Transport depots and water utilities rebuild worn cast hub shells by spraying metal onto them. The work is done by hand, in dust, heat and noise, and the coating varies. A joint purchasing body will tender for a ceiling-mounted six-axis spray robot, with a floor turntable to turn the work beneath it.

The halls already exist. Their roofs can't carry a robot, so the cell must stand on its own feet. Shells arrive by fork truck from one side. Grit and conductive dust settle on everything. Depot fitters will do the servicing, with hand tools and spares from open catalogues where possible. The spray source and control cabinet are supplied separately and stand outside the right-hand side.

The maker is a cell integrator with its own machine and plate shops. It can't finish gear teeth after a quench, nor cut bevel gears.

| Need | Target or limit |
|---|---|
| Volume | 120 cells a year |
| Price, without source and cabinet | €95,000 |
| Payload | 50 kg, centred up to 150 mm ahead of the tool face and 150 mm off its axis |
| Reach, first axis to wrist centre | 2,050 mm |
| Turn about the mount | ±180° |
| Workpiece | 625 mm across, 350 mm high, 95 kg, turned at 30 rpm |
| Spray distance, rim and inside | 150 to 250 mm |
| Tool face | ISO 9409-1-100-6-M8 |
| Gun supply | three 20 mm hoses, one 7 mm lead |
| Floor area, height | 4.3 × 4.3 m, 3.85 m |
| Loading opening | 2.5 m wide, 2.0 m high |
| Installed mass | 3.0 t |
| Repeatability of the gun | ±0.5 mm |
| Electrical enclosures | IP54 |
| Runaway of a main axis at full speed | stopped mechanically |

## Design

## What the load asks of the arm

The payload's centre can lie √(325² + 150²) = 358 mm from the wrist centre, since the tool face stands 175 mm out. With the arm level and straight, that is 2,258 mm from the shoulder axis. My mass estimates are 90 kg for the upper arm, 95 for the elbow with its motors, 35 for the forearm, 30 for the wrist and 10 for hose carriers.

- Shoulder, own weight: 9.81 × (90×0.42 + 95×0.95 + 35×1.49 + 30×1.92 + 10×1.17) = 2,450 N m. Payload: 50 × 9.81 × 2.258 = 1,110 N m.
- At the mount, the shoulder's 150 mm offset brings the moment to about 4.0 kN m.

## Hanging it without a roof

| Choice | Alternative | Why it loses |
|---|---|---|
| Two cross beams, 960 mm apart | One such beam | 4 kN m would twist an open I section by about 0.1 rad; the pair takes it as ±4.2 kN and bends 0.4 mm |
| Arm hung between the beams | Arm hung below them | At the same working height the posts grow 290 mm, which makes them 1.28 times softer, and only 150 mm stays over the frame for its cables |
| Arm fenced in by software | Frame clear of the gun's full swing | The nozzle reaches 2,900 mm, so the frame would be over 5.8 m wide |
| 6 mm post walls | 12 mm walls | About 340 kg more uses up the mass limit, for a third more sway frequency at best |

Each beam is welded from 150 × 10 flanges and a 200 × 10 web. If an estimated emergency-stop load of 22 kN fell on one beam alone, it would see about 55 MPa at its bolt holes.

Three bays have tie rods and rails. The loading bay has only knee braces, which start above head height. The gun can swing just over 1 m beyond the frame, so the software fence must be safety-rated, and screens with an interlocked gate must keep people out while arm or table can move.

## Where the motors and cables go

| Choice | Alternative | Why it loses |
|---|---|---|
| Wrist motors behind the elbow, driving three nested shafts | Motors at the wrist | Their active parts alone weigh 7.7 kg; 0.87 m further out they add 66 N m to an elbow with none to spare |
| J1 motor beside a hollow reducer | Motor on the axis | It would block the cables' way through the joint |
| Spray hoses in an outside loop | Hoses through J1 | With the harness they would fill 60% of the 70 mm bore, against 36% for the harness alone, and leave little room to twist |

The links are 870 mm, then 1,016 mm with a 170 mm offset. Reach is 150 + 870 + √(1,016² + 170²) = 2,050 mm.

## Torque, axis by axis

"Available" is the reducer's rating or, if less, the motor's torque times the ratio at 80% efficiency, rounded down.

| Axis | Needed | Motor, total ratio | Available, rated / peak |
|---|---|---|---|
| J1 | 670 kg m² to 175°/s in 1 s: 2,050 N m | 28 N m, 125 | 1,960 / 4,000 |
| J2 | 2,450 + 1,110 = 3,560 | 28 N m, 141 | 3,130 / 6,000 |
| J3 | 630 + 680 = 1,310 | 13 N m, 121 | 1,225 / 2,500 |
| J4 | 50 × 9.81 × 0.358 + 12 for the hand = 188 | 4 N m, 86 | 268 / 670 |
| J5 | 188 | 4 N m, 79 | 245 / 400, the drive's limit |
| J6 | 50 × 9.81 × 0.15 = 74 | 4 N m, 51 | 160 / 400 |

J1 passes its rated torque only while it speeds up or brakes. J2 and J3 can hold the full load level: 3,560/141 = 25 N m and 1,310/121 = 11 N m at the motors. But they pass their reducers' rated torque, so that pose is for short moves. Spray gear of about 12 kg asks only some 2,740 N m of J2. I leave out a balancer, which would be one more wearing part in the grit.

The reducers' own main bearings carry the links; on J5 a ball bearing supports the far side of the hand. In the level pose the upper arm (168 mm deep at its waist, walls 14) and the forearm tube (105 mm outside, walls 13) see about 10 and 8 MPa. Stiffness and casting govern their walls.

Each kilogram at the wrist costs J2 19 N m. From the elbow outward the castings are therefore aluminium. Base, turret and upper arm are iron, which is stiffer, and in the ductile grade of the last two more than twice as stiff.

## Gears this shop can finish

The spur gears are hobbed from quenched and tempered steel, skived true to their ground seats and then nitrided, which leaves them true. Hardened mitre gears are bought. The J1 mesh has 0.1 mm of backlash at 125 mm radius, ahead of 35:1: 0.1/125/35 × 2,050 = 0.05 mm at the wrist.

## Stopping a runaway

On J1 and J2 a steel dog, sunk in the casting, folds a 30 mm cup. Folding 31 mm at an estimated 120 kN takes 3.7 kJ. On J1 the dog pushes a sliding pin, so a fixed stop doesn't cost part of the full turn. J3 flattens soft aluminium buffers. Spent cups and buffers are replaced. For the full load far out J1 needs longer cups, and a longer stop block with them, and J3 larger buffers, set further out to clear its reducer, all sized with the motors still pushing. The J1 block's 288 mm already fill the flat of the base's deck, so the base must change with it. J2's cups must be checked in the same way. The model below has none of the changes I call for yet, and they hold up its release.

## Pieces and processes

At 120 a year patterns pay, but dies for the large castings don't. The price also keeps six motors to three frame sizes, and the frame to stock sections and plate.

| Pieces | Material | Process and what it asks |
|---|---|---|
| Base | Cast iron | Sand cast, milled; draft, 4 mm stock on faces |
| Turret, upper arm | Ductile iron | Cored sand casting, milled |
| Elbow, forearm, wrist, hand | A356 | Sand cast, T6 outside, machined; split drafted patterns, generous fillets |
| Spur gears, pinions | 42CrMo4 | Hobbed, skived, nitrided |
| Nested shafts | 42CrMo4 tubes, hardened shaft steel core | Turned, ground in steps, so bearings and gears slide freely up to their own tight seats |
| Motor shafts | 42CrMo4 | Turned, ground; a separate hardened seal track |
| Motor shields, housings | 6061-T6 | Turned or milled |
| Quill, cheek cover, J5 cover | 6061-T6 | Turned; cheek cover milled |
| Cable tube, trunnion, cartridge, tool flange | C45 | Turned |
| Cable tube's liner | PA12 | Laser sintered with rounded mouths |
| Encoder caps | PA6-GF30 | Moulded, drafted |
| Stop pin and dogs; cups; buffers | 42CrMo4; S235; aluminium 1050 | Milled; turned; turned |
| Covers, brackets; hose tray, gun bracket | S235; aluminium 5052 | Laser cut, bent where needed |
| Frame, lance | S235 | Sawn or cut, welded, painted; robot seat faced after welding |

Reducers, stators, rotors, brakes, bearings, connectors, turntable and gun are bought.

## Cables, hoses and grit

The harness passes J1 with about 1.3 m free to twist. Three trunks loop outside the shoulder and elbow, where a fitter can reach them. Their last clamp on the upper arm stands 420 mm short of the elbow axis to leave a wide bend.

The gun hoses hang from a cleat behind the front beam, with about 2.6 m free to the forearm. An arm on the hand splits the rest into two loops. Lip seals, O-rings, gaskets and a vent plug keep grit out of all but the base, the upper arm's empty hollow and the motors, whose housing joints have no seal yet.

## Building and servicing

1. Build the motors on the bench.
2. Screw the J1 reducer to the turret, lower both onto the base and bolt them from inside.
3. Add shoulder, upper arm and elbow, then the forearm with its shafts, the wrist and the hand.
4. Fit harness and covers, grease and set the zeros. Paired 4 mm pin holes mark each joint's zero.
5. Erect the frame, turn the arm over by a hoist ring and bolt it up with four M20 screws. Fit the hose tray, lance, gun and sleeved hoses, then set the turntable.

## Check against the brief

| Target | Verdict |
|---|---|
| 120 a year | Not shown: sand casting, machining and plate work suit it, but the shops' hours per cell must be worked out |
| €95,000 | Not costed, which must be done before release; served by sand castings, three motor sizes, nitrided gears and stock steel |
| 50 kg | Missed for continuous duty at full level reach: J2 is 14% and J3 7% over rated torque, though within peak. With the same motors they need reducers of at least 3,560 N m at 159:1 and 1,310 N m at 126:1; both axes get slower, and J3's added weight must go into J2's sum. Both torques rest on my mass estimates, so the castings must be weighed before the reducers are chosen |
| 2,050 mm reach | Met by the arm, 2,050 mm; inside the frame it has that reach only towards the corners |
| ±180° | Met by the joint; hose loop to be tested |
| Workpiece, 30 rpm | Size and speed met: 1,570 mm disc, 30 rpm. The bought table's rating for 95 kg is to be confirmed. The shell only rests on the disc: stops to centre it and a clamp must be added |
| 150 to 250 mm distance | Rim met: at 150 mm the wrist hangs 1,640 mm below the shoulder, and the arm reaches 1,900; at the middle of the shell's floor 222 mm, with the arm straight and nothing in hand. The inner side walls and the hoses' clearance are to be tested |
| Tool face | Met: 125 mm flange, 63 mm pilot, six M8 on 100 mm, 8 mm dowel hole |
| Hoses and lead | Met: three 20 mm hoses and a 7 mm lead are carried to the gun |
| 4.3 × 4.3 m, 3.85 m | Met: under 3.9 m each way, under 3.6 m high with the cables; the screens must fit into the 0.2 m left on each side |
| Opening | Met: 3.29 m between foot plates, 2.36 m high |
| Existing halls | The roof carries nothing. The turntable's gear motor needs a pit and the posts M20 anchors: the anchors' pull must be worked out, and the buyer asked whether the floors allow both |
| Service by depot fitters | Met only in part: bearings, seals and connectors are catalogue parts, but the spur gears and nested shafts are the maker's own, and the wrist's gears need a press. The buyer must be asked whether depots have one, or else exchange forearms, complete with shafts and wrist, must be stocked |
| 3.0 t | Met as drawn: 2.64 t, estimated; the screens and the other changes must stay within the 0.36 t left |
| ±0.5 mm | To be tested, once the frame's sway and the reducers' lost motion at the gun are worked out |
| IP54 | Missed by the base and the motors. The base's 6 mm drains and open cable tube let dust reach the sockets' backs and the battery box's wire hole, which need sealed covers. The motors' housing joints need flange sealant. The rest is to be tested |
| Runaway | Missed on paper, and still to be tested: with the full load far out, J1 may bring about 4 kJ, more than its cup's 3.7, and J3 over 0.8 kJ, for which its buffers may have no margin. J2 brings ½ × 730 kg m² × 3.05² = 3.4 kJ with its rotor, and its motor's push may use up the rest of its cup |

The weak spots that remain:

- The frame sways well below the 20 Hz usual for robot mounts, so the controller takes at least 1 s to bring a main axis to full speed, as J1's torque assumes, and as long to slow it in normal work.
- Past about ±90° of J1 the hoses can lie against the arm, and they hold J4 and J6 to half a turn. They carry the gun's current and air, so each wears a woven aramid sleeve, 1 mm thick, on all its free length from the beam to the gun. The gun's lead stands proud between two of them, so it wears one too. The sleeves aren't drawn in the model yet.
- At the 610 N m that J5 could peak at, the wrist's cast fillets would see an estimated 50 to 54 MPa, against about 60 in fatigue. They need a load test. A margin of 60/54 = 1.1 is thin for castings that carry the load, and the neck's wall has no room to grow between the mitre gear inside and the hand that swings past. So the drive holds J5 to 400 N m, still twice what the load needs, which brings them to 54 × 400/610 = 35 MPa at most.

design.py (build123d, millimetres) builds the pieces and their assembly, and ends with product, the parts list, where each made piece names the folder of its shop programs. Part 1 of 6:

FILE: design.py
"""Inverted six-axis metallizing robot (50 kg, 2,050 mm) on its portal, with spray gun and turntable."""

import functools
import math
from collections import defaultdict, namedtuple
from contextlib import contextmanager, nullcontext

from build123d import *


# ---- Axes. Links are drawn as the arm stands upright: X forward, Y toward the upper arm's side, Z away from the base.
J2_OUT, J2_UP = 150, 450  # the shoulder hangs close under the cross beams
UPPER_ARM, J4_UP, FOREARM, HAND = 870, 170, 1016, 175
J1_POSE, J2_POSE, J3_POSE = 6, -45, -6  # J3 is counted from square to the upper arm
J5_POSE = 90 + J2_POSE - J3_POSE
J1_RANGE, J2_RANGE, J3_RANGE = (-180, 180), (-90, 135), (-72, 203)

# ---- Fits and shop sizes
SLIP, WIDE_SLIP = 0.04, 0.08  # off the diameter of a small and of a large pilot
TIGHT = 0.02  # on the diameter of a pressed seat
JOURNAL = {12: 12.01, 15: 15.011, 17: 17.011, 20: 20.013, 25: 25.013, 30: 30.012, 35: 35.014, 40: 40.014, 45: 45.015, 80: 80.02}  # bearing seats, ISO 286 m5
PUSH, HUB_PRESS = 0.004, 0.03  # off a shaft that rings slide on or needles run on (ISO 286 h5), and on the seat of a gear (r6)
RUN = 0.1  # on the diameter, between the parts of a bought unit
LEAD = 0.5  # lead-in chamfer
STOCK = 4  # on machined faces of castings
BURR, BEVEL = 0.4, STOCK + 1.5  # edges that a hand meets: ground off steel, and cast round a face so that a chamfer stays once it is milled
DRAFT, TALL_DRAFT = 1.5, 1
SLOPE, TALL_SLOPE = (math.tan(math.radians(angle)) for angle in (DRAFT, TALL_DRAFT))
FACE_MILL = 63
POINT, JIG_POINT = 140, 118  # point angles of the machines' and of the drill press's drills
PITCH = {3: 0.5, 4: 0.7, 5: 0.8, 6: 1, 8: 1.25, 10: 1.5, 12: 1.75, 16: 2, 20: 2.5}
CLEAR = {3: 3.4, 4: 4.5, 5: 5.5, 6: 6.6, 8: 9, 10: 11, 12: 13.5, 16: 17.5, 20: 22}  # ISO 273
HEAD = {3: (5.5, 2.5), 4: (7, 3), 5: (8.5, 4), 6: (10, 5), 8: (13, 6), 10: (16, 8), 12: (18, 10), 16: (24, 14), 20: (30, 17)}  # ISO 4762: head, key
WASHERS = {6: (6.4, 20, 3), 10: (10.5, 34, 5)}  # thick washers, on shaft ends and on plastic: bore, outside, thickness
MARK_D, MARK_DEEP = 4, 7
FOAM, GASKET = 3, 2  # cover gaskets, free and fitted


def polar(radius, angles, x=0, y=0):
    return [(x + radius * math.cos(math.radians(a)), y + radius * math.sin(math.radians(a))) for a in angles]


def circle_of(pcd, count, start=0):
    return polar(pcd / 2, [start + 360 * k / count for k in range(count)])


def grid(xs, ys):
    return [(x, y) for x in xs for y in ys]


def flipped(points):
    """A hole pattern as seen from the other side."""
    return [(x, -y) for x, y in points]


class Bearing(namedtuple("Bearing", "name bore d width")):
    """Bought with C3 play, which leaves some after pressing."""
    seat = property(lambda b: b.d - TIGHT / 2)  # ISO 286 M6


B6201, B6202, B6204, B6205 = Bearing("6201", 12, 32, 10), Bearing("6202", 15, 35, 11), Bearing("6204", 20, 47, 14), Bearing("6205", 25, 52, 15)
B6005, B6007, B6008 = Bearing("6005", 25, 47, 12), Bearing("6007", 35, 62, 14), Bearing("6008", 40, 68, 15)
B6806, B6816, B6902 = Bearing("6806", 30, 42, 7), Bearing("6816", 80, 100, 10), Bearing("6902", 15, 28, 7)
B6006, B6909 = Bearing("6006", 30, 55, 13), Bearing("6909", 45, 68, 12)
Seal = namedtuple("Seal", "bore d width")  # DIN 3760
SEAL22, SEAL30, SEAL35, SEAL45 = Seal(22, 35, 7), Seal(30, 47, 7), Seal(35, 52, 7), Seal(45, 62, 8)
J1_SEAL, QUILL_SEAL, CHEEK_SEAL, SEAL_CONE = Seal(85, 105, 10), Seal(30, 42, 7), Seal(85, 100, 6), 20
CORD, THIN_CORD, SQUEEZED, GLAND = 2, 1.5, 0.75, 1.4  # O-rings: the cords, and the groove's depth and width in cords
Circlip = namedtuple("Circlip", "t lug b hole groove gap")
CLIP15, CLIP45 = Circlip(1, 3.6, 2.2, 1.7, 14.3, 3.3), Circlip(1.75, 6.7, 4.7, 2.5, 42.5, 6)  # DIN 471
CLIP28, CLIP35 = Circlip(1.2, 4.8, 2.9, 2, 29.4, 5.4), Circlip(1.5, 5.4, 3.4, 2.5, 37, 6.8)  # DIN 472
SNAP30 = Circlip(1.5, 0, 2.3, 0, 29.2, 4)  # a plain snap ring: lugs would rub on a thin bearing's outer ring
Wave = namedtuple("Wave", "d bore t high")  # preload washers, at their working height
WAVES = {B6005: Wave(46.6, 39.5, 0.5, 2), B6007: Wave(61.6, 52.3, 0.7, 2.8), B6008: Wave(67.6, 58, 0.7, 2.8)}
Key = namedtuple("Key", "width height length sunk rise")  # DIN 6885 A: depth in the shaft, depth in the hub
KEY4X10, KEY4X12, KEY5X20, KEY6X20 = Key(4, 4, 10, 2.5, 1.8), Key(4, 4, 12, 2.5, 1.8), Key(5, 5, 20, 3, 2.3), Key(6, 6, 20, 3.5, 2.8)
KEY8X20, KEY8X32, KEY8X40 = (Key(8, 7, length, 4, 3.3) for length in (20, 32, 40))
LOW_KEY8, LOW_KEY12 = Key(8, 5, 14, 3.1, 2), Key(12, 6, 28, 3.9, 2.2)  # DIN 6885-3, for tubes

# ---- Servo motors: z = 0 is the mounting face and the body lies in +z. The rear bearing locates the shaft, the front one slides on a wave washer
Cap = namedtuple("Cap", "name across height ears port_turn ring")
WIDE_CAP, SMALL_CAP = Cap("Wide", 104, 48, circle_of(126, 4), 45, 108), Cap("Small", 66, 36, circle_of(79, 4, 45), 0, 67)
CAP_WALL, CAP_EAR, CAP_FOOT, CAP_RIM, CAP_PORT = 2.5, 11, 4, 4, 22
MOTOR_PILOT, MOTOR_NECK, MOTOR_SEAT, COIL_ROOM, MOTOR_WALL, END_PLATE = 6, 8, 7, 12, 4, 5
STATOR_RING, COIL_END, PLATE_PILOT, BRAKE_HUB = 4, 7, 3, 14
BOARD_D, BOARD_T, BOARD_LIFT, BOARD_HOLES, BOARD_HEADER = 56, 1.6, 5, circle_of(46, 2, 90), 15
MAGNET_D, MAGNET_T, MAGNET_SUNK, MAGNET_GAP, LEAD_HOLE = 6, 3, 2, 2.2, 7  # the sensor hangs 1.2 into the gap
HOLDER_D, HOLDER_HEAD, HOLDER_STUB = 10, 6, 6
Plug = namedtuple("Plug", "name stub stub_pitch stub_length body high nose nose_pitch long")  # angled, rotatable socket with its plug
M40, M23, M12 = Plug("Heavy power", 25, 1.5, 9, 42, 26, 40, 1.5, 96), Plug("Power", 20, 1.5, 7, 26, 18, 23, 1, 58), Plug("Encoder", 12, 1, 6, 16, 11, 12, 1, 38)
POWER, SIGNAL = range(2)  # a motor's two plugs


class Motor(namedtuple("Motor", "name side pcd screw pilot flange stack tie tie_pcd end_d end key front rear seal rotor_d coil_d brake_d brake brake_screw brake_key cap plug wire")):
    shield = property(lambda m: MOTOR_SEAT + m.front.width + COIL_ROOM)
    housing_z = property(lambda m: m.shield + m.stack)
    brake_z = property(lambda m: m.housing_z + COIL_ROOM + m.rear.width + MOTOR_WALL)
    plate_z = property(lambda m: m.brake_z + m.brake + m.brake_screw + PLATE_PILOT + 1)
    cap_z = property(lambda m: m.plate_z + END_PLATE)
    magnet_z = property(lambda m: m.cap_z + BOARD_LIFT - MAGNET_GAP - MAGNET_T)
    socket_z = property(lambda m: m.plate_z - m.plug.body / 2 - 2)
    tip_z = property(lambda m: -MOTOR_NECK - m.end)
    key_z = property(lambda m: -MOTOR_NECK - m.end / 2)
    brake_key_z = property(lambda m: m.brake_z + 2 + m.brake_key.length / 2)
    core_d = property(lambda m: m.rear.bore + 10)
    collar_d = property(lambda m: m.front.bore + 6)
    rear_z = property(lambda m: m.housing_z + COIL_ROOM)
    hub_d = property(lambda m: m.rear.bore - 1)
    room_d = property(lambda m: m.brake_d + 11)
    plugs = property(lambda m: (m.plug, M12))
    feet = property(lambda m: circle_of(m.pcd, 4, 45))
    ties = property(lambda m: polar(m.tie_pcd / 2, (67.5, 112.5, 247.5, 292.5)))
    brake_holes = property(lambda m: circle_of(m.brake_d - 3 * m.brake_screw, 3, 60))
    lead_turns = property(lambda m: [-math.degrees((6 + k * (LEAD_HOLE + 2)) / (m.brake_d / 2)) for k in range(3)])  # one for each phase


LARGE = Motor("Large", 174, 200, 12, 114, 16, 108, 6, 168, 28, 50, KEY8X40, B6008, B6205, SEAL35, 100, 150, 136, 44, 6, KEY8X20, WIDE_CAP, M40, 5)
MEDIUM = Motor("Medium", 140, 165, 10, 110, 14, 88, 5, 135, 24, 42, KEY8X32, B6007, B6204, SEAL30, 78, 120, 106, 36, 5, KEY6X20, WIDE_CAP, M23, 3)
SMALL = Motor("Small", 90, 104, 6, 80, 10, 50, 4, 85, 16, 27, KEY5X20, B6005, B6201, SEAL22, 48, 74, 62, 22, 4, KEY4X10, SMALL_CAP, M23, 2)

# ---- Cycloidal reducers: z = 0 is the back of the case's flange and the output lies in +z
Reducer = namedtuple("Reducer", "name ratio flange_d flange body_d body pilot output_d output input_d case_screw case_holes output_screw output_holes")
R1 = Reducer("J1", 35, 345, 48, 285, 52, 8, 260, 75, 124, 12, circle_of(320, 18), 16, circle_of(200, 9))
R2 = Reducer("J2", 141, 330, 31, 284, 52, 26, 245, 63, 46, 12, circle_of(305, 12, 15), 16, polar(97, [a + b for a in (90, 210, 330) for b in (-30, -10, 10, 30)]))
R3 = Reducer("J3", 121, 234, 21, 190, 38, 26, 160, 48, 40, 10, circle_of(212, 12, 15), 12, circle_of(120, 8))
R4 = Reducer("J4", 69, 164, 38, 120, 38, 12, 128, 43, 58, 8, circle_of(146, 8), 8, circle_of(114, 8))
R5 = Reducer("J5", 63, 150, 22, 122, 42, 6, 108, 47, 44, 6, circle_of(137, 8, 22.5), 8, polar(45, (45, 90, 135, 225, 270, 315)))  # no screw stands over the bore of the wrist's neck
R6 = Reducer("J6", 41, 136, 37, 108, 37, 6, 98, 41, 30, 6, circle_of(122, 8, 22.5), 8, polar(41, (90, 150, 210, 270, 330)))
R1_SLEEVE, R5_GRIP, R5_SPIGOT, R4_RECESS, R6_RECESS, SPIGOT = 12, 43, 72, 64, 50, 3
DRAW_SUNK, SPANNER_HOLES = 18, circle_of(29, 2, 90)  # the draw screws of J2 and J3 seat this far under the output's face; a pin spanner holds the input meanwhile
FACE_RINGS = {"J1": (150, CORD), "J2": (120, CORD), "J3": (90, CORD), "J4": (84, CORD), "J5": (100, THIN_CORD), "J6": (60, CORD)}  # O-rings of the outputs: bore, cord

# ---- Base
BASE_X, BASE_Y, BASE_FOOT, BASE_DECK, BASE_TOP, BASE_WALL, BASE_NOTCH = 550, 535, 28, 150, 180, 13, 92
DECK_T, DECK_FILLET = 20, 10  # the deck carries the hanging arm from the reducer's seat out to the walls
BASE_ROOF = BASE_DECK - DECK_T
BASE_BOLTS, BASE_DOWELS, BASE_DRAINS = grid((-228, 228), (-220, 220)), grid((-198, 198), (248,)), grid((-80, 80), (-195, 195))
TURRET_Z = 235
BASE_SEAT = TURRET_Z - R1.output
PANEL_X, PANEL_Z, PANEL, PANEL_WINDOW, SHEET = -277, 68, (320, 112), (284, 76), 3
PANEL_HOLES, POWER_Y, SIGNAL_Y, BATTERY_Y = grid((-150, -50, 50, 150), (-47, 47)), -68, 34, 102
INLET, INLET_WINDOW, INLET_HOLES, HOOD, HOOD_GLAND = (140, 43, 29), (112, 35), grid((-65, 65), (-16, 16)), (120, 43, 76), (-92, 76)  # heavy-duty connector, size 24 B
HOOD_SCREWS, HOOD_EAR = [(-36, -28), (36, 28)], (14, 8)
BATTERY, BATTERY_HOLES, BULKHEAD_D = (78, 78, 80), grid((0,), (-26, 26)), 32
ANCHOR_AT, ANCHOR_RISE, BASE_EARTH, BASE_LOOP, BASE_TWIST = (-238, -62), 48, (-226, 70), (185, -110, 150), 34  # the harness is clamped under the deck and runs round the base in a slack loop
BASE_BOSS, TUBE_PILOT, TUBE_PILOT_D, TUBE_CONE = BASE_SEAT - 32, 8, 90, 7
TUBE_BORE, TUBE_FLANGE, TUBE_FLANGE_T, TUBE_TOP, TUBE_HOLES = 78, 120, 8, 290, circle_of(104, 4, 45)
LINER_BORE, LINER_FLANGE, LINER_FLANGE_T, LINER_TOP, LINER_HOLES = 70, 142, 6, 298, circle_of(120, 4)

# ---- Turret
J1_MODULE, J1_PINION, J1_GEAR, J1_FACE, J1_WEB, J1_MOTOR_TURN, J1_MOTOR_Z = 2.5, 28, 100, 18, 10, 240, 360
J1_MOTOR = polar(J1_MODULE * (J1_PINION + J1_GEAR) / 2, [J1_MOTOR_TURN])[0]
J1_GEAR_Z, J1_GEAR_HOLES = TURRET_Z + R1_SLEEVE - 2, circle_of(108, 6)
J1_RIM = [p for p in R1.case_holes if math.dist(flipped([p])[0], J1_MOTOR) > 1]  # all round, but for the place under the pinion
DISC_R, RIM_Z, CHAMBER_R, CHAMBER_Z, DOME_Z, DRUM_R = 186, 258, 133, 268, 280, 98
J1_SEAL_Z = CHAMBER_Z + J1_SEAL.width + 3
BARREL_R, BARREL_BACK, J2_FACE, J2_MOTOR_Y = 170, -55, 72, 16
GUARD_HOLES, GUARD_X, GUARD_Z, GUARD_LEGS, BRACKET_T = polar(155, (114, 130), J2_OUT, J2_UP), (34, 104), 552, (144, 76, 60), 6
OUTRIGGER_HOLES, OUTRIGGER_X, OUTRIGGER_Y = grid((-92,), (44, 80)), -150, (29, 246)
OUTRIGGER_PAD = tuple(sum(pair) / 2 for pair in zip(*OUTRIGGER_HOLES))
J1_PORTS, J2_PORTS, J2_WEB = polar(112, (100, 172, 304)), polar(108, (0,)), 43  # grease ports
TURRET_BOSS_X, TURRET_NIPPLE, TURRET_EYE, EYE_FACE, TURRET_LUG_X = 312, (42, 372), (-8, 392), 316, 246

# ---- Upper arm: rows of z, width along X, inner and outer Y, corner radius
ARM_IN, ARM_OUT, ARM_WALL, HUB2_R, HUB3_R, HUB2_SEAT, HUB3_SEAT = 105, 215, 14, 165, 125, 160, 158
ARM_MID = (ARM_IN + ARM_OUT) / 2
ARM_ROWS = [(40, 296, 109, 211, 16), (140, 238, 109, 211, 18), (240, 204, 108, 212, 22), (340, 186, 108, 212, 26), (440, 174, 109, 211, 28),
            (540, 168, 110, 210, 28), (640, 172, 111, 209, 26), (740, 194, 111, 209, 22), (840, 226, 110, 210, 18)]
ARM_WINDOWS, ARM_WINDOW_D, ARM_COVER, ARM_COVER_Z = (330, 570), 64, (112, 400), 450
ARM_DRAINS = list(zip((-18, 18), ARM_WINDOWS))  # of the hollow
ARM_CLAMPS, ARM_COVER_END = (0, 180), -180  # toward the shoulder. The last clamp stands 420 from J3, so that the trunks bend on 4.5 diameters or more at both ends of its range
HUB_COVER_D, HUB_COVER_HOLES = 238, circle_of(222, 6)
TRUNK_D, TRUNK_PITCH, CLAMP, CLAMP_HOLES = 20, 23, (104, 33, 20), grid((-44, 44), (0,))
INSERT, INSERT_BORE = (72, 25), TRUNK_D - 1  # the saddle shuts its slit rubber insert 1 tight on each jacket
CLAMP_AXIS = INSERT[1] / 2
ARM_COVER_HOLES = grid([x for x, _ in CLAMP_HOLES], (*ARM_CLAMPS, ARM_COVER_END))

# ---- Elbow housing: rows of x, side, corner radius
J3_FACE, J3_MOTOR_Y, ELBOW_R, GEARBOX_X, FOREARM_X, FOREARM_D, FOREARM_PILOT = 82, 10, 128, 215, 355, 226, 166
GEARBOX_ROWS = [(GEARBOX_X - STOCK - 1, 204, 22), (255, 206, 29), (298, 208, 48), (340, 210, 98)]
GEARBOX_ROOM = [(232, 184, 38), (311, 181, 48), (326, 158, 76), (370, 156, 75)]
BOX_Y, BOX_BACK, BOX_TOP, BOX_LOW, BOX_LEAN, BOX_FACE, BOX_WALL, BOX_PARTING = -176, 78, 67, -104, 40, 140, 13, 16
BARREL_PARTING, BOX_CORE_PARTING = 30, -128  # along Y: the mould parts at 0, and the cores behind the barrel and in the box part here
BOX_HOLES = [(85, 58), (85, -18), (85, -94), (158, -18), (220, 58), (152, 58)]
BOX_PANEL, BOX_WINDOW, BOX_PANEL_AT, BOX_PANEL_HOLES, BOX_SOCKETS = (76, 150), (50, 120), (-122, 78), grid((-31, 31), (-67, 0, 67)), grid((0,), (-36, 36))
BOX_VENT, BOX_SPARE, SPARE_SPOT, VENT_THREAD = (-22, 38), (45, 88), 12, (12, 1.5, 10)
BOX_ENTRY, BOX_ENTRY_AT, GROMMET_WALL = (104, 52, 10), (150, -138, BOX_TOP - 2), 2
SPLITTER, SPLITTER_DEEP, SPLITTER_HOLES = (136, 68, 7), 25, grid((-61, 61), (-20, 20))
NECK_ROWS = [(20, 14, 76, 122), (120, 10, 78, 134), (170, 8, 82, 148), (GEARBOX_X + 4, 8, 101, 163)]  # from barrel to gearbox, between the motors: x, inner and outer Y, top
NECK_ROOM = [(84, 30, 59, 88, 110), (120, 29, 61, 86, 117), (170, 27, 66, 85, 130), (GEARBOX_ROOM[0][0] + 1, 25, 78, 83, 146)]  # its cored hollow: x, Y and Z from and to
TRAY_Z, TRAY_HOLES = 286, grid((240, 300), (-40, 40))
STAY_Y, STAY_R, STAY_RISE, STAY_FOOT = 107, 310, 84, grid((12,), (-15, 15))
STAY_TURN = 90 - sum(J3_RANGE) / 2  # from X toward Z: the middle of the sector that the upper arm never enters
WRIST_MODULE, WRIST_PINION, WRIST_GEAR, GEAR_FACE = 2, 32, 40, 14
WRIST_MOTORS = dict(zip(("J4", "J5", "J6"), polar(WRIST_MODULE * (WRIST_PINION + WRIST_GEAR) / 2, (225, 45, 135))))
FOREARM_FLANGE, FOREARM_HOLES, FOREARM_TUBE, FOREARM_END, FOREARM_SPIGOT = 20, circle_of(198, 14), 105, 775, 6
J4_ROOM_D, J4_ROOM, J4_WALL, J4_PORTS = 112, 32, 14, (112.5, 292.5)  # a wall shuts the J4 reducer's grease room off from the hollow

# ---- Wrist and hand, about the wrist centre
Mitre = namedtuple("Mitre", "name teeth face bore hub_d back key key_z nose boss_d boss")  # from the apex: its back, its key, and the end of its shaft; the boss bears on an inner ring
MITRE5, MITRE6 = Mitre("J5", 30, 9, 28, 42, 63, LOW_KEY8, 52, 32, 35, 4), Mitre("J6", 20, 7.5, 12, 23, 30, KEY4X12, 22, 14, 18, 1)
QUILL_X, QUILL_FLANGE, QUILL_D, QUILL_PILOT, QUILL_NOSE = FOREARM_END + R4.output - FOREARM, 18, 158, 76, 62
QUILL_GRIP, WRIST_HOLES = 9, circle_of(140, 8, 22.5)  # on this circle a straight driver passes the knuckle
WRIST_X, WRIST_FLANGE, WRIST_FLANGE_D, NECK_R, NECK_BORE, KNUCKLE_R = QUILL_X + QUILL_FLANGE, 14, QUILL_D, 40, 67, 43
NECK_FILLET = 10  # the knuckle passes the J5 torque into the neck through a cast fillet
J5_FACE, TRUNNION_Y, TRUNNION_HOLES, CARTRIDGE_D = -45, 58, circle_of(62, 6, 30), 44
RING_R, RING_IN, CHEEK_IN, CHEEK_FLOOR, CHEEK_OUT, CHEEK_R, CHEEK_WALL, CHEEK_COVER = 74.5, -47, 60, 82, 108, (63, 47), 11, 10
RING_Y = J5_FACE - R5.output + R5.flange
RING_ROOT, RING_FILLET = 40, 20  # the ring's arm takes the J5 torque into the palm through a cast fillet
HAND_GEAR, HAND_GEAR_Y, BEARING_Y, CHEEK_SEAL_Y = 22, 88, 80, 63
LAY_X = 2 * WRIST_MODULE * HAND_GEAR
LAY_BOSS, LAY_FLANGE, LAY_FLANGE_T, LAY_HOLES, IDLER_PIN = 30, 68, 4, circle_of(58, 3), 12
CHEEK_HOLES = polar(CHEEK_R[0] - CHEEK_WALL / 2, (80, 145, 215, 280)) + polar(CHEEK_R[1] - CHEEK_WALL / 2, (55, -55), LAY_X)
CHEEK_DOWELS = grid((CHEEK_WALL / 2 - CHEEK_R[0], LAY_X + CHEEK_R[1] - CHEEK_WALL / 2), (0,))
DOWEL_SLOT = (5, 4, 8)  # long, wide, deep: the first dowel locates the cover, and the second only keeps it from turning
J6_FACE, PALM, PALM_T, J5_COVER, J5_COVER_RIM = 120, 140, 14, 22, 11
CHEEK_PORTS = grid((LAY_X / 2,), (-32, 32))  # grease in and out
J4_MARK, J5_MARK = 11, 258  # the zero marks lie between the screws
FLANGE_D, FLANGE_PILOT, FLANGE_HOLES, FLANGE_DOWEL = 125, 63, circle_of(100, 6), polar(50, [30])  # ISO 9409-1-100-6-M8
FLANGE_T = HAND - J6_FACE - R6.output

# ---- The three nested shafts, along the elbow's X. Each end is a keyed seat behind which a shoulder stops the gear
Shaft = namedtuple("Shaft", "name gear_x d bore seat key start rear_shoulder front_shoulder front_key end nests")
NEEDLE, SHIM = Bearing("HK1512", 15, 21, 12), (12, 18, 0.5)  # the shim, DIN 988, is picked to set the J6 mitre gears' backlash
NEEDLE_SEAT, NEEDLE_PLAY = 20.982, 0.03  # ISO 286 N6
Retainer = namedtuple("Retainer", "name d bore screw length holes")  # it clamps the outer ring of a tube's locating bearing, whose aluminium seat lets go when warm
RETAINER4, RETAINER5 = Retainer("J4", 116, 62, 5, 14, circle_of(100, 4, 45)), Retainer("J5", QUILL_NOSE, 38.5, 4, 12, circle_of(51, 4, 45))
RING_PROUD = 0.1  # of those outer rings, so that the retainers bear on them
LINE4 = Shaft("J4", 292, 45, 32, 44, LOW_KEY12, 307, FOREARM_X - FOREARM_SPIGOT - RING_PROUD, 760, 786, 805, B6006)
LINE5 = Shaft("J5", 256, 30, 17, MITRE5.bore, MITRE5.key, 274, 291, FOREARM - MITRE5.back, FOREARM - MITRE5.key_z, FOREARM - MITRE5.nose, B6202)
LINE6 = Shaft("J6", 236, 15, 0, MITRE6.bore, MITRE6.key, 236, 253, FOREARM - MITRE6.back - SHIM[2], FOREARM - MITRE6.key_z, FOREARM - MITRE6.nose, None)
J4_CLIP_X = LINE4.rear_shoulder + B6909.width
J5_BEARING_X = LINE5.front_shoulder - B6806.width
J4_SEALS_X = (J4_CLIP_X + 4 + SEAL45.width, FOREARM_END - J4_ROOM - SEAL45.width - 1)  # their backs
J6_BEARING_IN = 5
J6_BEARING_X = LINE5.gear_x + J6_BEARING_IN  # three circlips here take the thrust of the J6 mitre gear
J6_CLIPS = (J6_BEARING_X - CLIP15.t - RUN, J6_BEARING_X + B6202.width)

# On J1 and J2 a sunk dog folds a steel cup by 31 at some 120 kN, 3.7 kJ; on J1 it does so through a sliding pin, so that the full turn stays free.
# On J3 two soft aluminium buffers flatten between screw heads
OVERTRAVEL, BUFFER, STOP_BOSS = 1, (HEAD[20][0] + RUN, 46, 20), 46
J1_STOP_R, J2_STOP_R, J3_STOP_R, J3_DOG = 210, 192, 142, 115
CUP_D, CUP_WALL, CUP_LONG, CUP_FLOOR, CUP_STUD = 30, 3.5, 58, 10, (8, 20)
DOG, DOG_GRIP, J1_DOG_SUNK, J2_DOG_SUNK, STOP_CORNER = (48, 44, 43), 26, 26, 12, 7  # along its way, across, high
STOP_PIN, STOP_PIN_FOOT, STOP_PLAY, STOP_TOWER = (30, 34), (70, 46, 14), 0.4, 28
STOP_SLIDE = round((DOG[0] + STOP_PIN[0]) / 2 + J1_STOP_R * math.radians(OVERTRAVEL))
STOP_TROUGH = 2 * (STOP_SLIDE + CUP_LONG) + STOP_PIN[0]
STOP_BLOCK, STOP_BLOCK_Z, J1_CUP_Z = (STOP_TROUGH + 2 * STOP_TOWER, 64, 53), 162, 39
STOP_BLOCK_HOLES = grid([side * (STOP_TROUGH + STOP_TOWER) / 2 for side in (-1, 1)], (-19, 19))
J2_CUP_Y, J2_LUG_Y, J2_LUG = (J2_FACE + ARM_IN) / 2, ARM_IN - 3, 40


def pegs(radius, first, last):
    """Where the pegs stand for a dog that swings between two angles."""
    beyond = OVERTRAVEL + 2 * math.degrees(math.asin(BUFFER[1] / 2 / radius))
    return polar(radius, (first - beyond, last + beyond))


J3_PEGS, ARM_PEGS = pegs(J3_STOP_R, *(a + J3_DOG for a in J3_RANGE)), polar(J3_STOP_R, [-J3_DOG], 0, UPPER_ARM)

# ---- Spray equipment
TOOL_PLATE, LANCE, LANCE_LONG, LANCE_OUT, LANCE_FOOT, LANCE_HOLES = 10, (60, 40, 3), 430, -97, (76, 100, 10), grid((-8,), (-36, 36))
GUN_TOP, GUN_SIDE, GUN_AXIS, GUN_HOLES, NOZZLE = 465, -62, 12, grid((-25, 25), (545,)), 675
TRAY_T, TRAY_X, TRAY_Y, TRAY_WALL, TRAY_PORT = 5, (-50, 600), (-210, 100, 175), 190, (-165, 56, 62)
HANGER_T, HANGER_X, HANGER_Y, HANGER_HOLES, HANGER_CLAMP = 8, (90, 530), (-335, -265), grid((215, 265), (-185,)), (240, -268)
TRAY_CLAMP, TRUNK_PORT = (342, 75), (-123, 90)  # the trunks cross under the tray, where the upper arm never comes, and rise through it: y, diameter
TRAY_CLAMP_HOLES = [(TRAY_CLAMP[0] + u, TRAY_CLAMP[1]) for u, _ in CLAMP_HOLES]
HOSE_ARM, HOSE_ARM_WIDE, HOSE_ARM_FORK, HOSE_ARM_LIP, HOSE_ARM_HOLES = 166, 132, (124, 80), 32, grid((58,), (-54, 54))  # it stands out from the palm and carries the hoses' loops
HOSE_CLEAT, HOSE_CLEAT_X, HOSE_CLEAT_Z, HOSE_CLEAT_CLAMP = (205, 80), 790, 3230, (145, 12)  # behind the front cross beam; it holds the hoses' clamp clear of the flanges

# ---- Portal: u runs along a bay from the post's face
POST, POST_WALL, POST_X, POST_Y, PORTAL_TOP, FOOT, FOOT_T, FOOT_IN = 150, 6, 1800, 1860, 3410, 240, 20, 35
ANCHORS, FOOT_EARTH, STUD, GUSSET_T, PLATE_T = [(87, -87), (-87, 87)], (70, 70), 50, 20, 10
BAYS = {"End": 2 * POST_X - POST, "Side": 2 * POST_Y - POST}
CHANNEL, BEAM_GAP, FIN, FIN_HOLES = (250, 80, 10), 5, (150, 230), grid((45, 110), (-70, 0, 70))
BEAM_LOW = PORTAL_TOP - CHANNEL[0]
KNEE_Z, KNEE, KNEE_GAP, KNEE_HOLES = 2375, (63, 6), 50, (85, 150)
KNEE_SPAN = (BEAM_LOW - KNEE_Z) * math.sqrt(2)
ROD_D, ROD_U, ROD_Z, ROD_START, UPPER_ROD, BUCKLE = 16, 105, (142, 2285), 90, 1230, 340
RAIL, RAIL_WALL, RAIL_Z, RAIL_IN, RAIL_GAP, RAIL_PLATE, RAIL_HOLES = 50, 3, (287, 662), 50, 2, 70, grid((38,), (-117, -39, 39, 117))
RAIL_CLEAR = RAIL_Z[1] - RAIL_Z[0] - RAIL
CROSS_Y, CROSS_LONG, CROSS_FLANGE, CROSS_WEB = 480, 3490, 150, 200
SEAT, SEAT_X, SEAT_HOLES = (260, 260, 20), 1690, grid((-90, 10), (-45, 45))
PAD, PAD_HOLES, MOUNT, MOUNT_T = (440, CROSS_FLANGE, 40), grid((-150, -50, 50, 150), (45,)), (580, 930), 30
ROBOT_Y, MOUNT_Z, MOUNT_SKIM = -60, PORTAL_TOP + PAD[2], 2
CROSS_GUSSET, BEAM_WALLS = (380, 140), {"Long": 1010, "Short": 2 * CROSS_Y - SEAT[1]}  # the walls close the side beams to boxes, but for the seats and the bolted ends

# ---- Floor turntable and workpiece; the bought unit is drawn from the floor up, without its gear motor in the pit
TABLE_Y, FLOOR_PLATE, FLOOR_T, DISC_D, DISC_GAP = -290, 1960, 12, 1570, 15
BOWL_R, BOWL_HIGH, BOWL_FLOOR = 312, 350, 20

# ======== Features. They work inside a BuildPart, on a plane whose z points out of the metal, and note what the machines must cut.
CUTS = []
WAYS = {"+X": (1, 0, 0), "-X": (-1, 0, 0), "+Y": (0, 1, 0), "-Y": (0, -1, 0), "+Z": (0, 0, 1), "-Z": (0, 0, -1)}


def piece(make):
    """Keeps the list of a piece's features with its function."""
    @functools.wraps(make)
    def built(*sizes):
        CUTS.clear()
        part = make(*sizes)
        built.cuts[repr(sizes)] = list(CUTS)
        return part
    built.cuts = {}
    return built


def note(kind, on, **sizes):
    CUTS.append(dict(kind=kind, on=on, **sizes))


def facing(way, x=0, y=0, z=0):
    return Plane((x, y, z), x_dir=(0, 1, 0) if "X" in way else (1, 0, 0), z_dir=WAYS[way])


def top(z):
    return facing("+Z", z=z)


def under(z):
    return facing("-Z", z=z)


def outline(*corners):
    """A face through corners (x, y) or (x, y, radius)."""
    with BuildSketch() as sketch:
        with BuildLine():
            Polyline(*[c[:2] for c in corners], close=True)
        make_face()
        for x, y, *radius in corners:
            if radius:
                fillet(sketch.vertices().sort_by_distance((x, y, 0))[0], radius[0])
    return sketch.face()


def oblong(width, height, radius=0, x=0, y=0):
    with BuildSketch() as sketch:
        with Locations((x, y)):
            RectangleRounded(width, height, radius) if radius else Rectangle(width, height)
    return sketch.face()


def disc(d, x=0, y=0):
    with BuildSketch() as sketch:
        with Locations((x, y)):
            Circle(d / 2)
    return sketch.face()


def flats(across, count, radius=0):
    with BuildSketch() as sketch:
        RegularPolygon(across / 2, count, major_radius=False, rotation=22.5 * (count == 8))
        if radius:
            fillet(sketch.vertices(), radius)
    return sketch.face()


def pear(r0, r1, apart):
    """Two circles on the x axis with their tangents."""
    a = math.degrees(math.acos((r0 - r1) / apart))
    near, far = polar(r0, (a, 180, -a)), polar(r1, (-a, 0, a), apart)
    with BuildSketch() as sketch:
        with BuildLine():
            ThreePointArc(*near)
            Polyline(near[2], far[0])
            ThreePointArc(*far)
            Polyline(far[2], near[0])
        make_face()
    return sketch.face()


def prism(on, shape, height, taper=0, mode=Mode.ADD):
    extrude(on * shape, height, dir=on.z_dir, taper=taper, mode=mode)


def swept_round(on, profile):
    return Solid.revolve(Plane(on.origin, x_dir=on.x_dir, z_dir=-on.y_dir) * outline(*profile), 360, Axis(on.origin, on.z_dir))


def round_body(*profile, on=Plane.XY, mode=Mode.ADD):
    """Revolves corners (r, z) or (r, z, radius) about the plane's z."""
    revolve(Plane(on.origin, x_dir=on.x_dir, z_dir=-on.y_dir) * outline(*profile), Axis(on.origin, on.z_dir), mode=mode)


def turned(start, outside, inside=(), lead=LEAD):
    """Steps (diameter, up to z) from start along z, outside and inside; every outer corner gets a lead-in."""
    def run(steps):
        return [p for (d, z), z0 in zip(steps, [start] + [z for _, z in steps]) for p in ((d / 2, z0), (d / 2, z))]
    corners = [Vector(p) for p in run(outside) + run(inside or [(0, outside[-1][1])])[::-1]]
    profile = []
    for before, here, after in zip(corners[-1:] + corners, corners, corners[1:] + corners[:1]):
        back, ahead = before - here, after - here
        c = min(lead, 0.4 * back.length, 0.4 * ahead.length)
        broken = here.X > 0 and ahead.cross(back).Z > 0
        profile += [here + back.normalized() * c, here + ahead.normalized() * c] if broken else [here]
    profile = [(p.X, p.Y) for p in profile]
    round_body(*profile)
    note("turn", Plane.XY, profile=profile)


def sink(on, profile, at):
    tool = swept_round(Plane.XY, profile)
    add([on.location * Pos(*p) * tool for p in at], mode=Mode.SUBTRACT)


def tip(d, angle=POINT):
    return d / 2 / math.tan(math.radians(angle / 2))


def drill(on, d, depth, at=((0, 0),), ream=False, angle=POINT):
    sink(on, [(0, 0), (d / 2, 0), (d / 2, -depth), (0, -depth - tip(d, angle))], at)
    note("ream" if ream else "drill", on, d=d, depth=depth, at=at)


def tap(on, m, depth, at=((0, 0),), through=False, pitch=None):
    pitch = pitch or PITCH[m]
    core, deep = m - pitch, depth + 3 * pitch
    end = [(0, -depth)] if through else [(core / 2, -depth), (core / 2, -deep), (0, -deep - tip(core))]
    sink(on, [(0, 0), (m / 2, 0), (m / 2, -depth), *end], at)
    note("tap", on, d=m, pitch=pitch, depth=depth, deep=deep, at=at, through=through)


def grease_way(on, depth):
    """A drilling that a plug closes."""
    tap(on, 8, 14)
    drill(on, 8 - PITCH[8], depth)


def bore(on, d, depth, at=((0, 0),), cored=0, lead=LEAD):
    """A flat-bottomed seat; cored is the hole that is there before."""
    mouth = [(d / 2 + lead, 0), (d / 2, -lead)] if lead else [(d / 2, 0)]
    sink(on, [(0, 0), *mouth, (d / 2, -depth), (0, -depth)], at)
    note("bore", on, d=d, depth=depth, at=at, cored=cored, lead=lead)


def spot(on, d, over, at=((0, 0),)):
    """Spot faces or counterbores that end on the plane."""
    sink(on, [(0, 0), (d / 2, 0), (d / 2, over), (0, over)], at)
    note("spot", on, d=d, over=over, at=at)


def skim(on, shape, hole=0, over=STOCK):
    """Takes the stock off a face that stands free."""
    prism(on, shape, over + 1, mode=Mode.SUBTRACT)
    note("skim", on, shape=shape, hole=hole, over=over)


def flank(on, length, depth, run_out=12):
    """A side face at the plane's x = 0, cut with the side of the mill."""
    prism(on.offset(-depth), oblong(20, length, 0, 10), depth, mode=Mode.SUBTRACT)
    note("flank", on, length=length + 2 * run_out, depth=depth)


def gable(on, reach):
    """Drafts a cast end face both ways from the parting, which runs along the plane's x."""
    drop = reach * TALL_SLOPE
    prism(Plane(on.origin, x_dir=on.y_dir, z_dir=on.x_dir).offset(-reach), outline((0, 0), (reach, -drop), (reach, 3), (-reach, 3), (-reach, -drop)), 2 * reach, mode=Mode.SUBTRACT)


def drafted(parting, shape, above, below, mode=Mode.ADD):
    """A block that is largest on the parting and is drafted away from it both ways."""
    with BuildPart() as block:
        for side, height in ((parting, above), (-parting, below)):
            with BuildPart() as half:
                extrude(parting * shape, height, dir=side.z_dir)
                draft(half.faces().filter_by(side, reverse=True), side, TALL_DRAFT)
    add(block.part, mode=mode)


def cast_pad(on, shape, height):
    """A drafted pad with a bevel round the face that is milled."""
    with BuildPart() as pad:
        prism(Plane.XY, shape, height - BEVEL, DRAFT)
        extrude(pad.faces().sort_by(Axis.Z)[-1], BEVEL, taper=45)
    add(on.location * pad.part)


def crowned(left, right, low, high, radius, parting=0):
    """A rounded section whose top and bottom are drafted both ways from a parting at that x."""
    a, b = (parting - left) * TALL_SLOPE, (right - parting) * TALL_SLOPE
    return outline((parting, low), (right, low + b, radius), (right, high - b, radius), (parting, high), (left, high - a, radius), (left, low + a, radius))


def groove(on, d, root, width):
    """A groove from the diameter d to root; it lies on the plane's outer side."""
    clear = d / 2 + math.copysign(0.2, d - root)
    sink(on, [(root / 2, 0), (clear, 0), (clear, width), (root / 2, width)], [(0, 0)])
    note("groove", on, d=d, root=root, width=width)


def ring_bore(d):
    return round(d - 2 * SQUEEZED * CORD)


def ring_groove(on, d):
    """For an O-ring round a pilot, with its middle on the plane."""
    groove(on.offset(-GLAND * CORD / 2), d, ring_bore(d), GLAND * CORD)


def face_groove(on, inner, cord):
    """For an O-ring between two flat faces."""
    sink(on, [(inner / 2 + GLAND * cord * a, -SQUEEZED * cord * b) for a, b in ((0, 0), (1, 0), (1, 1), (0, 1))], [(0, 0)])


def zero_mark(axis, radius, along, angle=0):
    """One of a joint's two pin holes. They lie in line at its zero, where the mastering gauge drops into both"""
    drill(Plane(axis.location * Rot(0, 0, angle) * facing("+X", radius + 0.5, 0, along).location), MARK_D, MARK_DEEP, ream=True, angle=JIG_POINT)


def spigot(on, d, outer, depth):
    """Leaves a pilot standing on a flange."""
    sink(on, [(d / 2 - LEAD, 0), (outer / 2, 0), (outer / 2, -depth), (d / 2, -depth), (d / 2, -LEAD)], [(0, 0)])
    note("spigot", on, d=d, outer=outer, depth=depth)


def backface(on, thickness, inner, outer):
    """The seat of the screw heads behind a flange."""
    sink(on.offset(-thickness), [(inner / 2, 0), (outer / 2, 0), (outer / 2, -6), (inner / 2, -6)], [(0, 0)])
    note("backface", on, depth=thickness, inner=inner, outer=outer, width=6)


def pocket(on, shape, depth, cored=False):
    prism(on.offset(-depth), shape, depth, mode=Mode.SUBTRACT)
    note("pocket", on, shape=shape, depth=depth, cored=cored)


def step(on, shape, depth, edge=0):
    """A milled outline that reaches from the plane down by depth."""
    prism(on.offset(-depth), shape, depth - edge)
    if edge:
        prism(on.offset(-edge), shape, edge, 45)
    note("step", on, shape=shape, depth=depth, edge=edge)


def plate(shape, thickness, holes=(), start=0):
    """A cut plate; holes are faces, or (diameter, places)."""
    with BuildSketch() as blank:
        add(shape)
        for hole in holes:
            add(hole if isinstance(hole, Face) else [disc(hole[0], *p) for p in hole[1]], mode=Mode.SUBTRACT)
    prism(top(start), blank.face(), thickness)
    note("plate", top(start), shape=blank.face(), thickness=thickness, bends=[])


def folded(shape, thickness, holes, bends):
    """A plate that is bent along lines across its x: bends are (x where the bend starts in the flat, angle), upward if positive."""
    radius = bend_radius(thickness)
    with BuildSketch() as blank:
        add(shape)
        add([disc(d, *p) for d, places in holes for p in places], mode=Mode.SUBTRACT)
    flat, frame, done = blank.face(), Location(), blank.face().bounding_box().min.X
    box = flat.bounding_box()
    for x, angle in [*bends, (box.max.X, 0)]:
        leg = (flat & oblong(x - done, 2 * box.size.Y, 0, (x + done) / 2, box.center().Y)).face()
        prism(Plane(frame), leg, thickness)
        if angle:
            edge = leg.edges().sort_by(Axis.X)[-1]
            pivot = Pos(x, 0, thickness + radius if angle > 0 else -radius)
            hinge = Plane(frame * pivot)
            section = frame * (facing("+X", x, edge.center().Y, thickness / 2) * oblong(edge.length, thickness))
            revolve(section, Axis(hinge.origin, hinge.y_dir * -math.copysign(1, angle)), abs(angle))
            done = x + allowance(thickness, angle)
            frame = frame * pivot * Rot(0, -angle, 0) * pivot.inverse() * Pos(x - done, 0, 0)
    note("plate", Plane.XY, shape=flat, thickness=thickness, bends=bends)


BEND_K = 0.43


def bend_radius(thickness):
    return 1.5 * thickness


def allowance(thickness, angle=90):
    return math.radians(abs(angle)) * (bend_radius(thickness) + BEND_K * thickness)


def sawn(section, start, end):
    """A length of stock along z."""
    kind, w, h, wall = section["type"], section.get("w"), section.get("h"), section.get("wall")
    with BuildSketch() as shape:
        if kind == "round":
            Circle(section["d"] / 2)
        elif kind == "rect":
            Rectangle(w, h)
        elif kind == "box":
            RectangleRounded(w, h, section["r"])
            RectangleRounded(w - 2 * wall, h - 2 * wall, section["r"] - wall, mode=Mode.SUBTRACT)
        elif kind == "angle":
            add(outline((0, 0), (w, 0), (w, wall), (wall, wall), (wall, h), (0, h)))
        else:
            add(oblong(w, h, 0, 0, h / 2))
            add(oblong(w - 2 * wall, h, 0, 0, h / 2 + wall), mode=Mode.SUBTRACT)
    prism(top(start), shape.face(), end - start)
    note("saw", Plane.XY, section=section, start=start, end=end)


def dress(faces, size=BURR, holes=False):
    """Grinds a chamfer round flat faces of a piece that is too long for the tumbler."""
    chamfer([edge for face in faces for edge in (face if holes else face.outer_wire()).edges()], size)
    for face in faces:
        note("dress", Plane(face), shape=face, size=size, holes=holes)


def box_section(w, h, wall):
    return dict(type="box", w=w, h=h, wall=wall, r=2 * wall)


def key_plane(d, z, sunk=0):
    return Plane((d / 2 - sunk, 0, z), x_dir=(0, 0, 1), z_dir=(1, 0, 0))


def slot(length, width):
    with BuildSketch() as sketch:
        SlotOverall(length, width)
    return sketch.face()


def slotted(on, length, width, depth):
    prism(on.offset(-depth), slot(length, width), depth + 1, mode=Mode.SUBTRACT)
    note("slot", on, width=width, length=length, depth=depth)


def keyseat(key, d, z):
    slotted(key_plane(d, z), key.length, key.width, key.sunk)


def keyway(key, d, start, end):
    reach = d / 2 + key.rise
    prism(top(start), oblong(reach, key.width, 0, reach / 2), end - start, mode=Mode.SUBTRACT)
    note("keyway", Plane.XY, width=key.width, reach=reach, start=start, end=end)


BACKLASH = 0.02  # of a module, off each gear's teeth: 0.1 in the J1 mesh, which is under 0.05 at full reach


def half_gap(module, count, radius):
    """Half the angle between two involute teeth of 20 degrees at that radius."""
    pressure, base = math.radians(20), module * count / 2 * math.cos(math.radians(20))
    here = math.acos(min(base / radius, 1))
    return math.degrees((math.pi / 2 + BACKLASH) / count - math.tan(pressure) + pressure + math.tan(here) - here)


def tooth_gap(module, count):
    """The room between two teeth, about +x."""
    pitch = module * count / 2
    root, rim = pitch - 1.25 * module, pitch + 1.15 * module
    low = max(pitch * math.cos(math.radians(20)), root + 0.3 * module)
    flank = [polar(r, [half_gap(module, count, r)])[0] for r in (low, (low + rim) / 2, rim)]
    corner = module * (0.25 if count < 60 else 0.18)
    heel = polar(root + corner, [half_gap(module, count, root + corner)])[0]
    toe = (root, heel[1] - corner)
    with BuildSketch() as gap:
        with BuildLine():
            ThreePointArc(*flank)
            ThreePointArc(*flipped(flank))
            Polyline(flank[0], heel, toe, *flipped([toe, heel, flank[0]]))
            Polyline(flank[2], (rim + module, 0), *flipped(flank[2:]))
        make_face()
    return gap.face()


def teeth(module, count, start, end):
    """Spur teeth in a turned blank, with a tooth on +x."""
    gap = tooth_gap(module, count)
    extrude([Pos(0, 0, start) * Rot(0, 0, 360 * (k + 0.5) / count) * gap for k in range(count)], end - start, dir=(0, 0, 1), mode=Mode.SUBTRACT)
    note("teeth", Plane.XY, module=module, count=count, start=start, end=end)


# ======== Links. Each casting is drawn as it leaves the sand, with its stock, and is then machined.
def notched(x, y, notch, outer, inner):
    """The base's plan: a rectangle with room for a bolt at each corner."""
    quarter = [(x, y - notch, outer), (x - notch, y - notch, inner), (x - notch, y, outer)]
    half = quarter + [(-a, b, r) for a, b, r in quarter[::-1]]
    return outline(*half, *[(-a, -b, r) for a, b, r in half])

@functools.cache
def base_casting():
    x, y = BASE_X / 2 - 4, BASE_Y / 2 - 4
    with BuildPart() as casting:
        prism(top(-STOCK), notched(x, y, BASE_NOTCH, 36, 28), BASE_DECK + STOCK, 4)
        fillet(casting.edges().group_by(Axis.Z)[-1], 16)
        prism(top(-STOCK), oblong(BASE_X, BASE_Y, 32), BASE_FOOT + 2 * STOCK, DRAFT)
        prism(top(-STOCK), oblong(60, PANEL[0] + 16, 8, PANEL_X + 24), 2 * PANEL_Z, DRAFT)  # pad of the connector panel
        prism(top(BASE_DECK - 5), oblong(STOP_BLOCK[1] + 2, STOP_BLOCK[0] + 4, 8, -J1_STOP_R), STOP_BLOCK_Z + STOCK + 5 - BASE_DECK, DRAFT)  # and of the J1 stop
        round_body((0, BASE_DECK - 5), (190, BASE_DECK - 5), (176, BASE_DECK + 8, 10), (174, BASE_TOP + STOCK - BEVEL), (174 - BEVEL, BASE_TOP + STOCK), (0, BASE_TOP + STOCK))
        with BuildPart(mode=Mode.SUBTRACT) as room:
            prism(top(-STOCK), notched(x - BASE_WALL, y - BASE_WALL, BASE_NOTCH, 24, 40), BASE_ROOF + STOCK, 4)
            fillet(room.edges().group_by(Axis.Z)[-1], DECK_FILLET)
            round_body((0, BASE_BOSS - STOCK), (122, BASE_BOSS - STOCK, 6), (140, BASE_DECK), (0, BASE_DECK), mode=Mode.SUBTRACT)
        seat = R1.output_d / 2 - STOCK
        round_body((0, 100), (39, 100), (41, BASE_SEAT + STOCK), (seat - 1, BASE_SEAT + STOCK, 4), (seat, BASE_TOP + 9), (0, BASE_TOP + 9), mode=Mode.SUBTRACT)
        prism(facing("+X", PANEL_X - 10, 0, PANEL_Z), oblong(*PANEL_WINDOW, 12), 50, mode=Mode.SUBTRACT)
    return casting.part


DECK_HOLES = flipped([BASE_EARTH, *((ANCHOR_AT[0] + x, ANCHOR_AT[1] + y) for x, y in STAY_FOOT)])
STOP_SEAT = Plane((-J1_STOP_R, 0, STOP_BLOCK_Z), x_dir=(0, 1, 0), z_dir=(0, 0, 1))


@piece
def make_base():
    back = facing("-X", PANEL_X, 0, PANEL_Z)
    with BuildPart() as base:
        add(base_casting())
        skim(under(0), oblong(BASE_X + 24, BASE_Y + 14), 280)
        drill(under(0), CLEAR[20], BASE_FOOT + STOCK + 1, BASE_BOLTS)
        bore(under(0), 12, 18, flipped(BASE_DOWELS), lead=1)
        bore(under(BASE_BOSS - STOCK), 256, STOCK, cored=76, lead=0)
        tap(under(BASE_BOSS), 6, 13, LINER_HOLES)
        skim(top(BASE_TOP), disc(356), R1.output_d - 12)
        pocket(STOP_SEAT.offset(STOCK), oblong(STOP_BLOCK[0] + 24, STOP_BLOCK[1] + 3, 11), STOCK)
        bore(top(BASE_TOP), R1.output_d, BASE_TOP - BASE_SEAT, cored=76, lead=1)
        bore(top(BASE_SEAT), TUBE_PILOT_D, BASE_SEAT - BASE_BOSS + 1, cored=76)
        drill(top(BASE_SEAT), CLEAR[R1.output_screw], BASE_SEAT - BASE_BOSS + 1, R1.output_holes)
        tap(top(BASE_SEAT), 6, 12, TUBE_HOLES)
        spot(top(BASE_FOOT), 40, STOCK + 1, BASE_BOLTS)
        for z, way in ((0, -1), (2 * PANEL_Z, 1)):
            flank(Plane((PANEL_X, 0, z), x_dir=(-1, 0, 0), z_dir=(0, 0, way)), PANEL[0] + 20, PANEL_Z + 1)
        tap(back, 6, 11, PANEL_HOLES)
        drill(top(BASE_DECK), 6, DECK_T + 1, BASE_DRAINS)
        tap(under(BASE_ROOF), 6, 13, DECK_HOLES)
        tap(STOP_SEAT, 12, STOP_BLOCK_Z - BASE_ROOF, STOP_BLOCK_HOLES, through=True)
        zero_mark(Plane.XY, 175, BASE_TOP - 8)
    return base.part


J2_AXIS, J1_MOTOR_AXIS = facing("+Y", J2_OUT, 0, J2_UP), Plane(Pos(*J1_MOTOR) * Rot(0, 0, J1_MOTOR_TURN - 90))
J2_CUP_SEATS = [Plane(Pos(J2_OUT, 0, J2_UP) * Rot(0, end + side * OVERTRAVEL, 0) * facing(toward, side * (DOG[0] / 2 + CUP_LONG), J2_CUP_Y, J2_STOP_R).location)
                for end, side, toward in zip(J2_RANGE, (-1, 1), ("+X", "-X"))]
J1_DOG_SEAT, J2_DOG_SEAT = Plane((J1_STOP_R, 0, TURRET_Z), x_dir=(0, 1, 0), z_dir=(0, 0, -1)), facing("-Y", 0, ARM_IN, J2_STOP_R)


def dog_pocket(on, depth):
    """Its wall takes the blow, and the screw only holds the dog in."""
    pocket(on, oblong(*DOG[:2], STOP_CORNER), depth)
    tap(on.offset(-depth), 16, 28)


@functools.cache
def turret_casting():
    low, face, back, seat = TURRET_Z - STOCK, J2_FACE + STOCK, BARREL_BACK - STOCK, J1_MOTOR_Z + STOCK
    with BuildPart() as casting:
        round_body((0, low), (170, low), (DISC_R, low + 18, 8), (DISC_R - 1, RIM_Z + 2, 5), (147, RIM_Z + 3, 3), (144, DOME_Z, 10), (67, DOME_Z, 4), (62, DOME_Z + 10, 4), (0, DOME_Z + 10))
        round_body((0, back), (BARREL_R - 6, back, 3), (BARREL_R - 6, 22, 8), (BARREL_R, 30, 8), (BARREL_R, face - BEVEL), (BARREL_R - BEVEL, face), (0, face), on=J2_AXIS)
        rows = [(246, 184, -96, 44), (281, 222, -80, 36), (316, 258, -58, 28), (351, 276, -48, 22)]  # the foot flares from barrel to disc: z, front, side, radius
        loft([top(z) * oblong(front - 64, 66 - side, r, (front + 64) / 2, (66 + side) / 2) for z, front, side, r in rows])
        round_body((0, low), (DRUM_R - 16, low), (DRUM_R + 2, low + 22, 12), (DRUM_R - 14, seat - 20), (0, seat - 20), on=J1_MOTOR_AXIS)
        cast_pad(J1_MOTOR_AXIS.offset(seat - 36), oblong(LARGE.side + 4, LARGE.side + 4, 20), 36)
        prism(top(DOME_Z - 8), oblong(32, 68, 12, *OUTRIGGER_PAD), 18 + STOCK, DRAFT)
        prism(top(low), oblong(84, 92, 10, TURRET_LUG_X - 42), 44, DRAFT)  # lug for the J1 stop and zero mark
        prism(facing("+X", TURRET_BOSS_X - 28, *TURRET_NIPPLE), disc(30), 28, DRAFT)
        prism(facing("+X", EYE_FACE - 34, *TURRET_EYE), disc(54), 34 + STOCK, DRAFT)
        rear, front = (sorted((p.X, p.Z) for p in (seat.from_local_coords((0, side * J2_LUG / 2, STOCK)) for side in (-1, 1))) for seat in J2_CUP_SEATS)
        heel = (rear[0][0], 338, 6)
        prism(facing("-Y", y=J2_LUG_Y), outline(*rear, (12, 324, 4), heel), J2_LUG_Y - 60)  # lugs for the J2 stop's cups
        prism(facing("-Y", y=J2_LUG_Y), outline(*front, (front[1][0], low), (118, low), (118, front[0][1], 6)), J2_LUG_Y - 40)
        prism(facing("-Y", y=J2_FACE - 2), outline(rear[0], (-14, 440), (48, 317), (12, 324), heel), 30)  # and the web that carries the rear one
        round_body((0, low - 1), (CHAMBER_R + 1, low - 1), (CHAMBER_R, CHAMBER_Z, 4), (41, CHAMBER_Z), (40, DOME_Z + 12), (0, DOME_Z + 12), mode=Mode.SUBTRACT)
        round_body((0, low + 11), (DRUM_R - 22, low + 11, 4), (DRUM_R - 11, low + 26, 8), (DRUM_R - 23, seat - 38, 8), (53, seat - 24), (52, seat + 1), (0, seat + 1), on=J1_MOTOR_AXIS, mode=Mode.SUBTRACT)
        for side in (-1, 1):  # two of the rim's screws end in the drum
            prism(J1_MOTOR_AXIS.offset(low + 10), oblong(46, 28, 12, side * 65, -10), 29, DRAFT)
        round_body((0, back - 60), (144, back - 60), (140, J2_MOTOR_Y - STOCK, 8), (0, J2_MOTOR_Y - STOCK), on=J2_AXIS, mode=Mode.SUBTRACT)
        round_body((0, 0), (52, 0), (53, J2_WEB), (137, J2_WEB, 3), (137, face + 1), (0, face + 1), on=J2_AXIS, mode=Mode.SUBTRACT)
    return casting.part


@piece
def make_turret():
    foot, seat, reducer = under(TURRET_Z), J1_MOTOR_AXIS.offset(J1_MOTOR_Z), J2_AXIS.offset(J2_FACE)
    motor, front = facing("-Y", J2_OUT, J2_MOTOR_Y, J2_UP), facing("+X", TURRET_BOSS_X)
    with BuildPart() as turret:
        add(turret_casting())
        skim(foot, oblong(446, 440, 0, 28, 28))
        bore(foot, R1.body_d, R1.pilot + 1, cored=2 * CHAMBER_R - 2, lead=1)
        bore(under(CHAMBER_Z - 1), J1_SEAL.d + 12, 2, cored=78, lead=0)
        bore(under(CHAMBER_Z + 1), J1_SEAL.d, J1_SEAL.width + 2, cored=78, lead=1.5)
        bore(under(J1_SEAL_Z), J1_SEAL.bore + 4, 11, cored=78, lead=0)
        tap(foot, R1.case_screw, 23, J1_RIM)
        dog_pocket(J1_DOG_SEAT, J1_DOG_SUNK)
        skim(seat, oblong(LARGE.side + 20, LARGE.side + 20, FACE_MILL / 2), 72)
        bore(seat, LARGE.pilot, 26, cored=102)
        tap(seat, LARGE.screw, 17, LARGE.feet)
        spot(top(DOME_Z + 10), 50, STOCK + 1, [*OUTRIGGER_HOLES, OUTRIGGER_PAD])
        tap(top(DOME_Z + 10), 8, 14, OUTRIGGER_HOLES)
        bore(reducer.offset(STOCK), 2 * BARREL_R + 1, STOCK, cored=270, lead=0)
        bore(reducer, R2.body_d, R2.pilot + 1, cored=268, lead=1)
        tap(reducer, R2.case_screw, 25, R2.case_holes)
        for cup in J2_CUP_SEATS:
            flank(Plane(cup.from_local_coords((J2_LUG_Y - J2_CUP_Y, 0, 0)), x_dir=cup.z_dir, z_dir=cup.x_dir), J2_LUG + 10, J2_LUG_Y - J2_FACE, 0)
            tap(cup, CUP_STUD[0], CUP_STUD[1] - CUP_FLOOR + 2)
        spot(facing("-Y", 0, BARREL_BACK), 50, STOCK + 1, polar(152, range(102, 143, 8), J2_OUT, J2_UP))
        pocket(motor.offset(STOCK), oblong(LARGE.side + 4, LARGE.side + 4, 12), STOCK)
        bore(motor, LARGE.pilot, J2_WEB - J2_MOTOR_Y + 2, cored=102)
        tap(motor, LARGE.screw, 17, LARGE.feet)
        tap(facing("-Y", 0, BARREL_BACK), 8, 14, GUARD_HOLES)
        tap(top(DOME_Z), 8, DOME_Z - CHAMBER_Z, J1_PORTS, through=True)
        tap(motor.offset(STOCK), 8, J2_WEB - J2_MOTOR_Y + STOCK, J2_PORTS, through=True)
        flank(Plane((EYE_FACE, TURRET_EYE[0] - 28, TURRET_EYE[1]), x_dir=(1, 0, 0), z_dir=(0, -1, 0)), 56, 56)
        tap(facing("+X", EYE_FACE), 20, 44, [TURRET_EYE], through=True)  # for the M20 swivel hoist ring (2 t any way) that the arm is turned over by
        tap(front, 10, 8, [TURRET_NIPPLE], pitch=1)
        drill(front, 5, 52, [TURRET_NIPPLE])  # grease way to the J2 reducer
        zero_mark(Plane.XY, TURRET_LUG_X, TURRET_Z + 11)
        zero_mark(J2_AXIS, BARREL_R, J2_FACE - 14)
    return turret.part


def arm_rows(rows, wall):
    """The hollow is crowned like the skin, so that the corners are no thinner than the flanks that they feed."""
    return [arm_section(z, wide - 2 * wall, y0 + wall, y1 - wall, max(r - wall, 8)) for z, wide, y0, y1, r in rows]


def arm_section(z, wide, y0, y1, radius):
    """Its flanks are crowned toward the parting, which gives them their draft."""
    x, crown = wide / 2, 4
    return top(z) * outline((x, ARM_MID), (x - crown, y1, radius), (crown - x, y1, radius), (-x, ARM_MID), (crown - x, y0, radius), (x - crown, y0, radius))
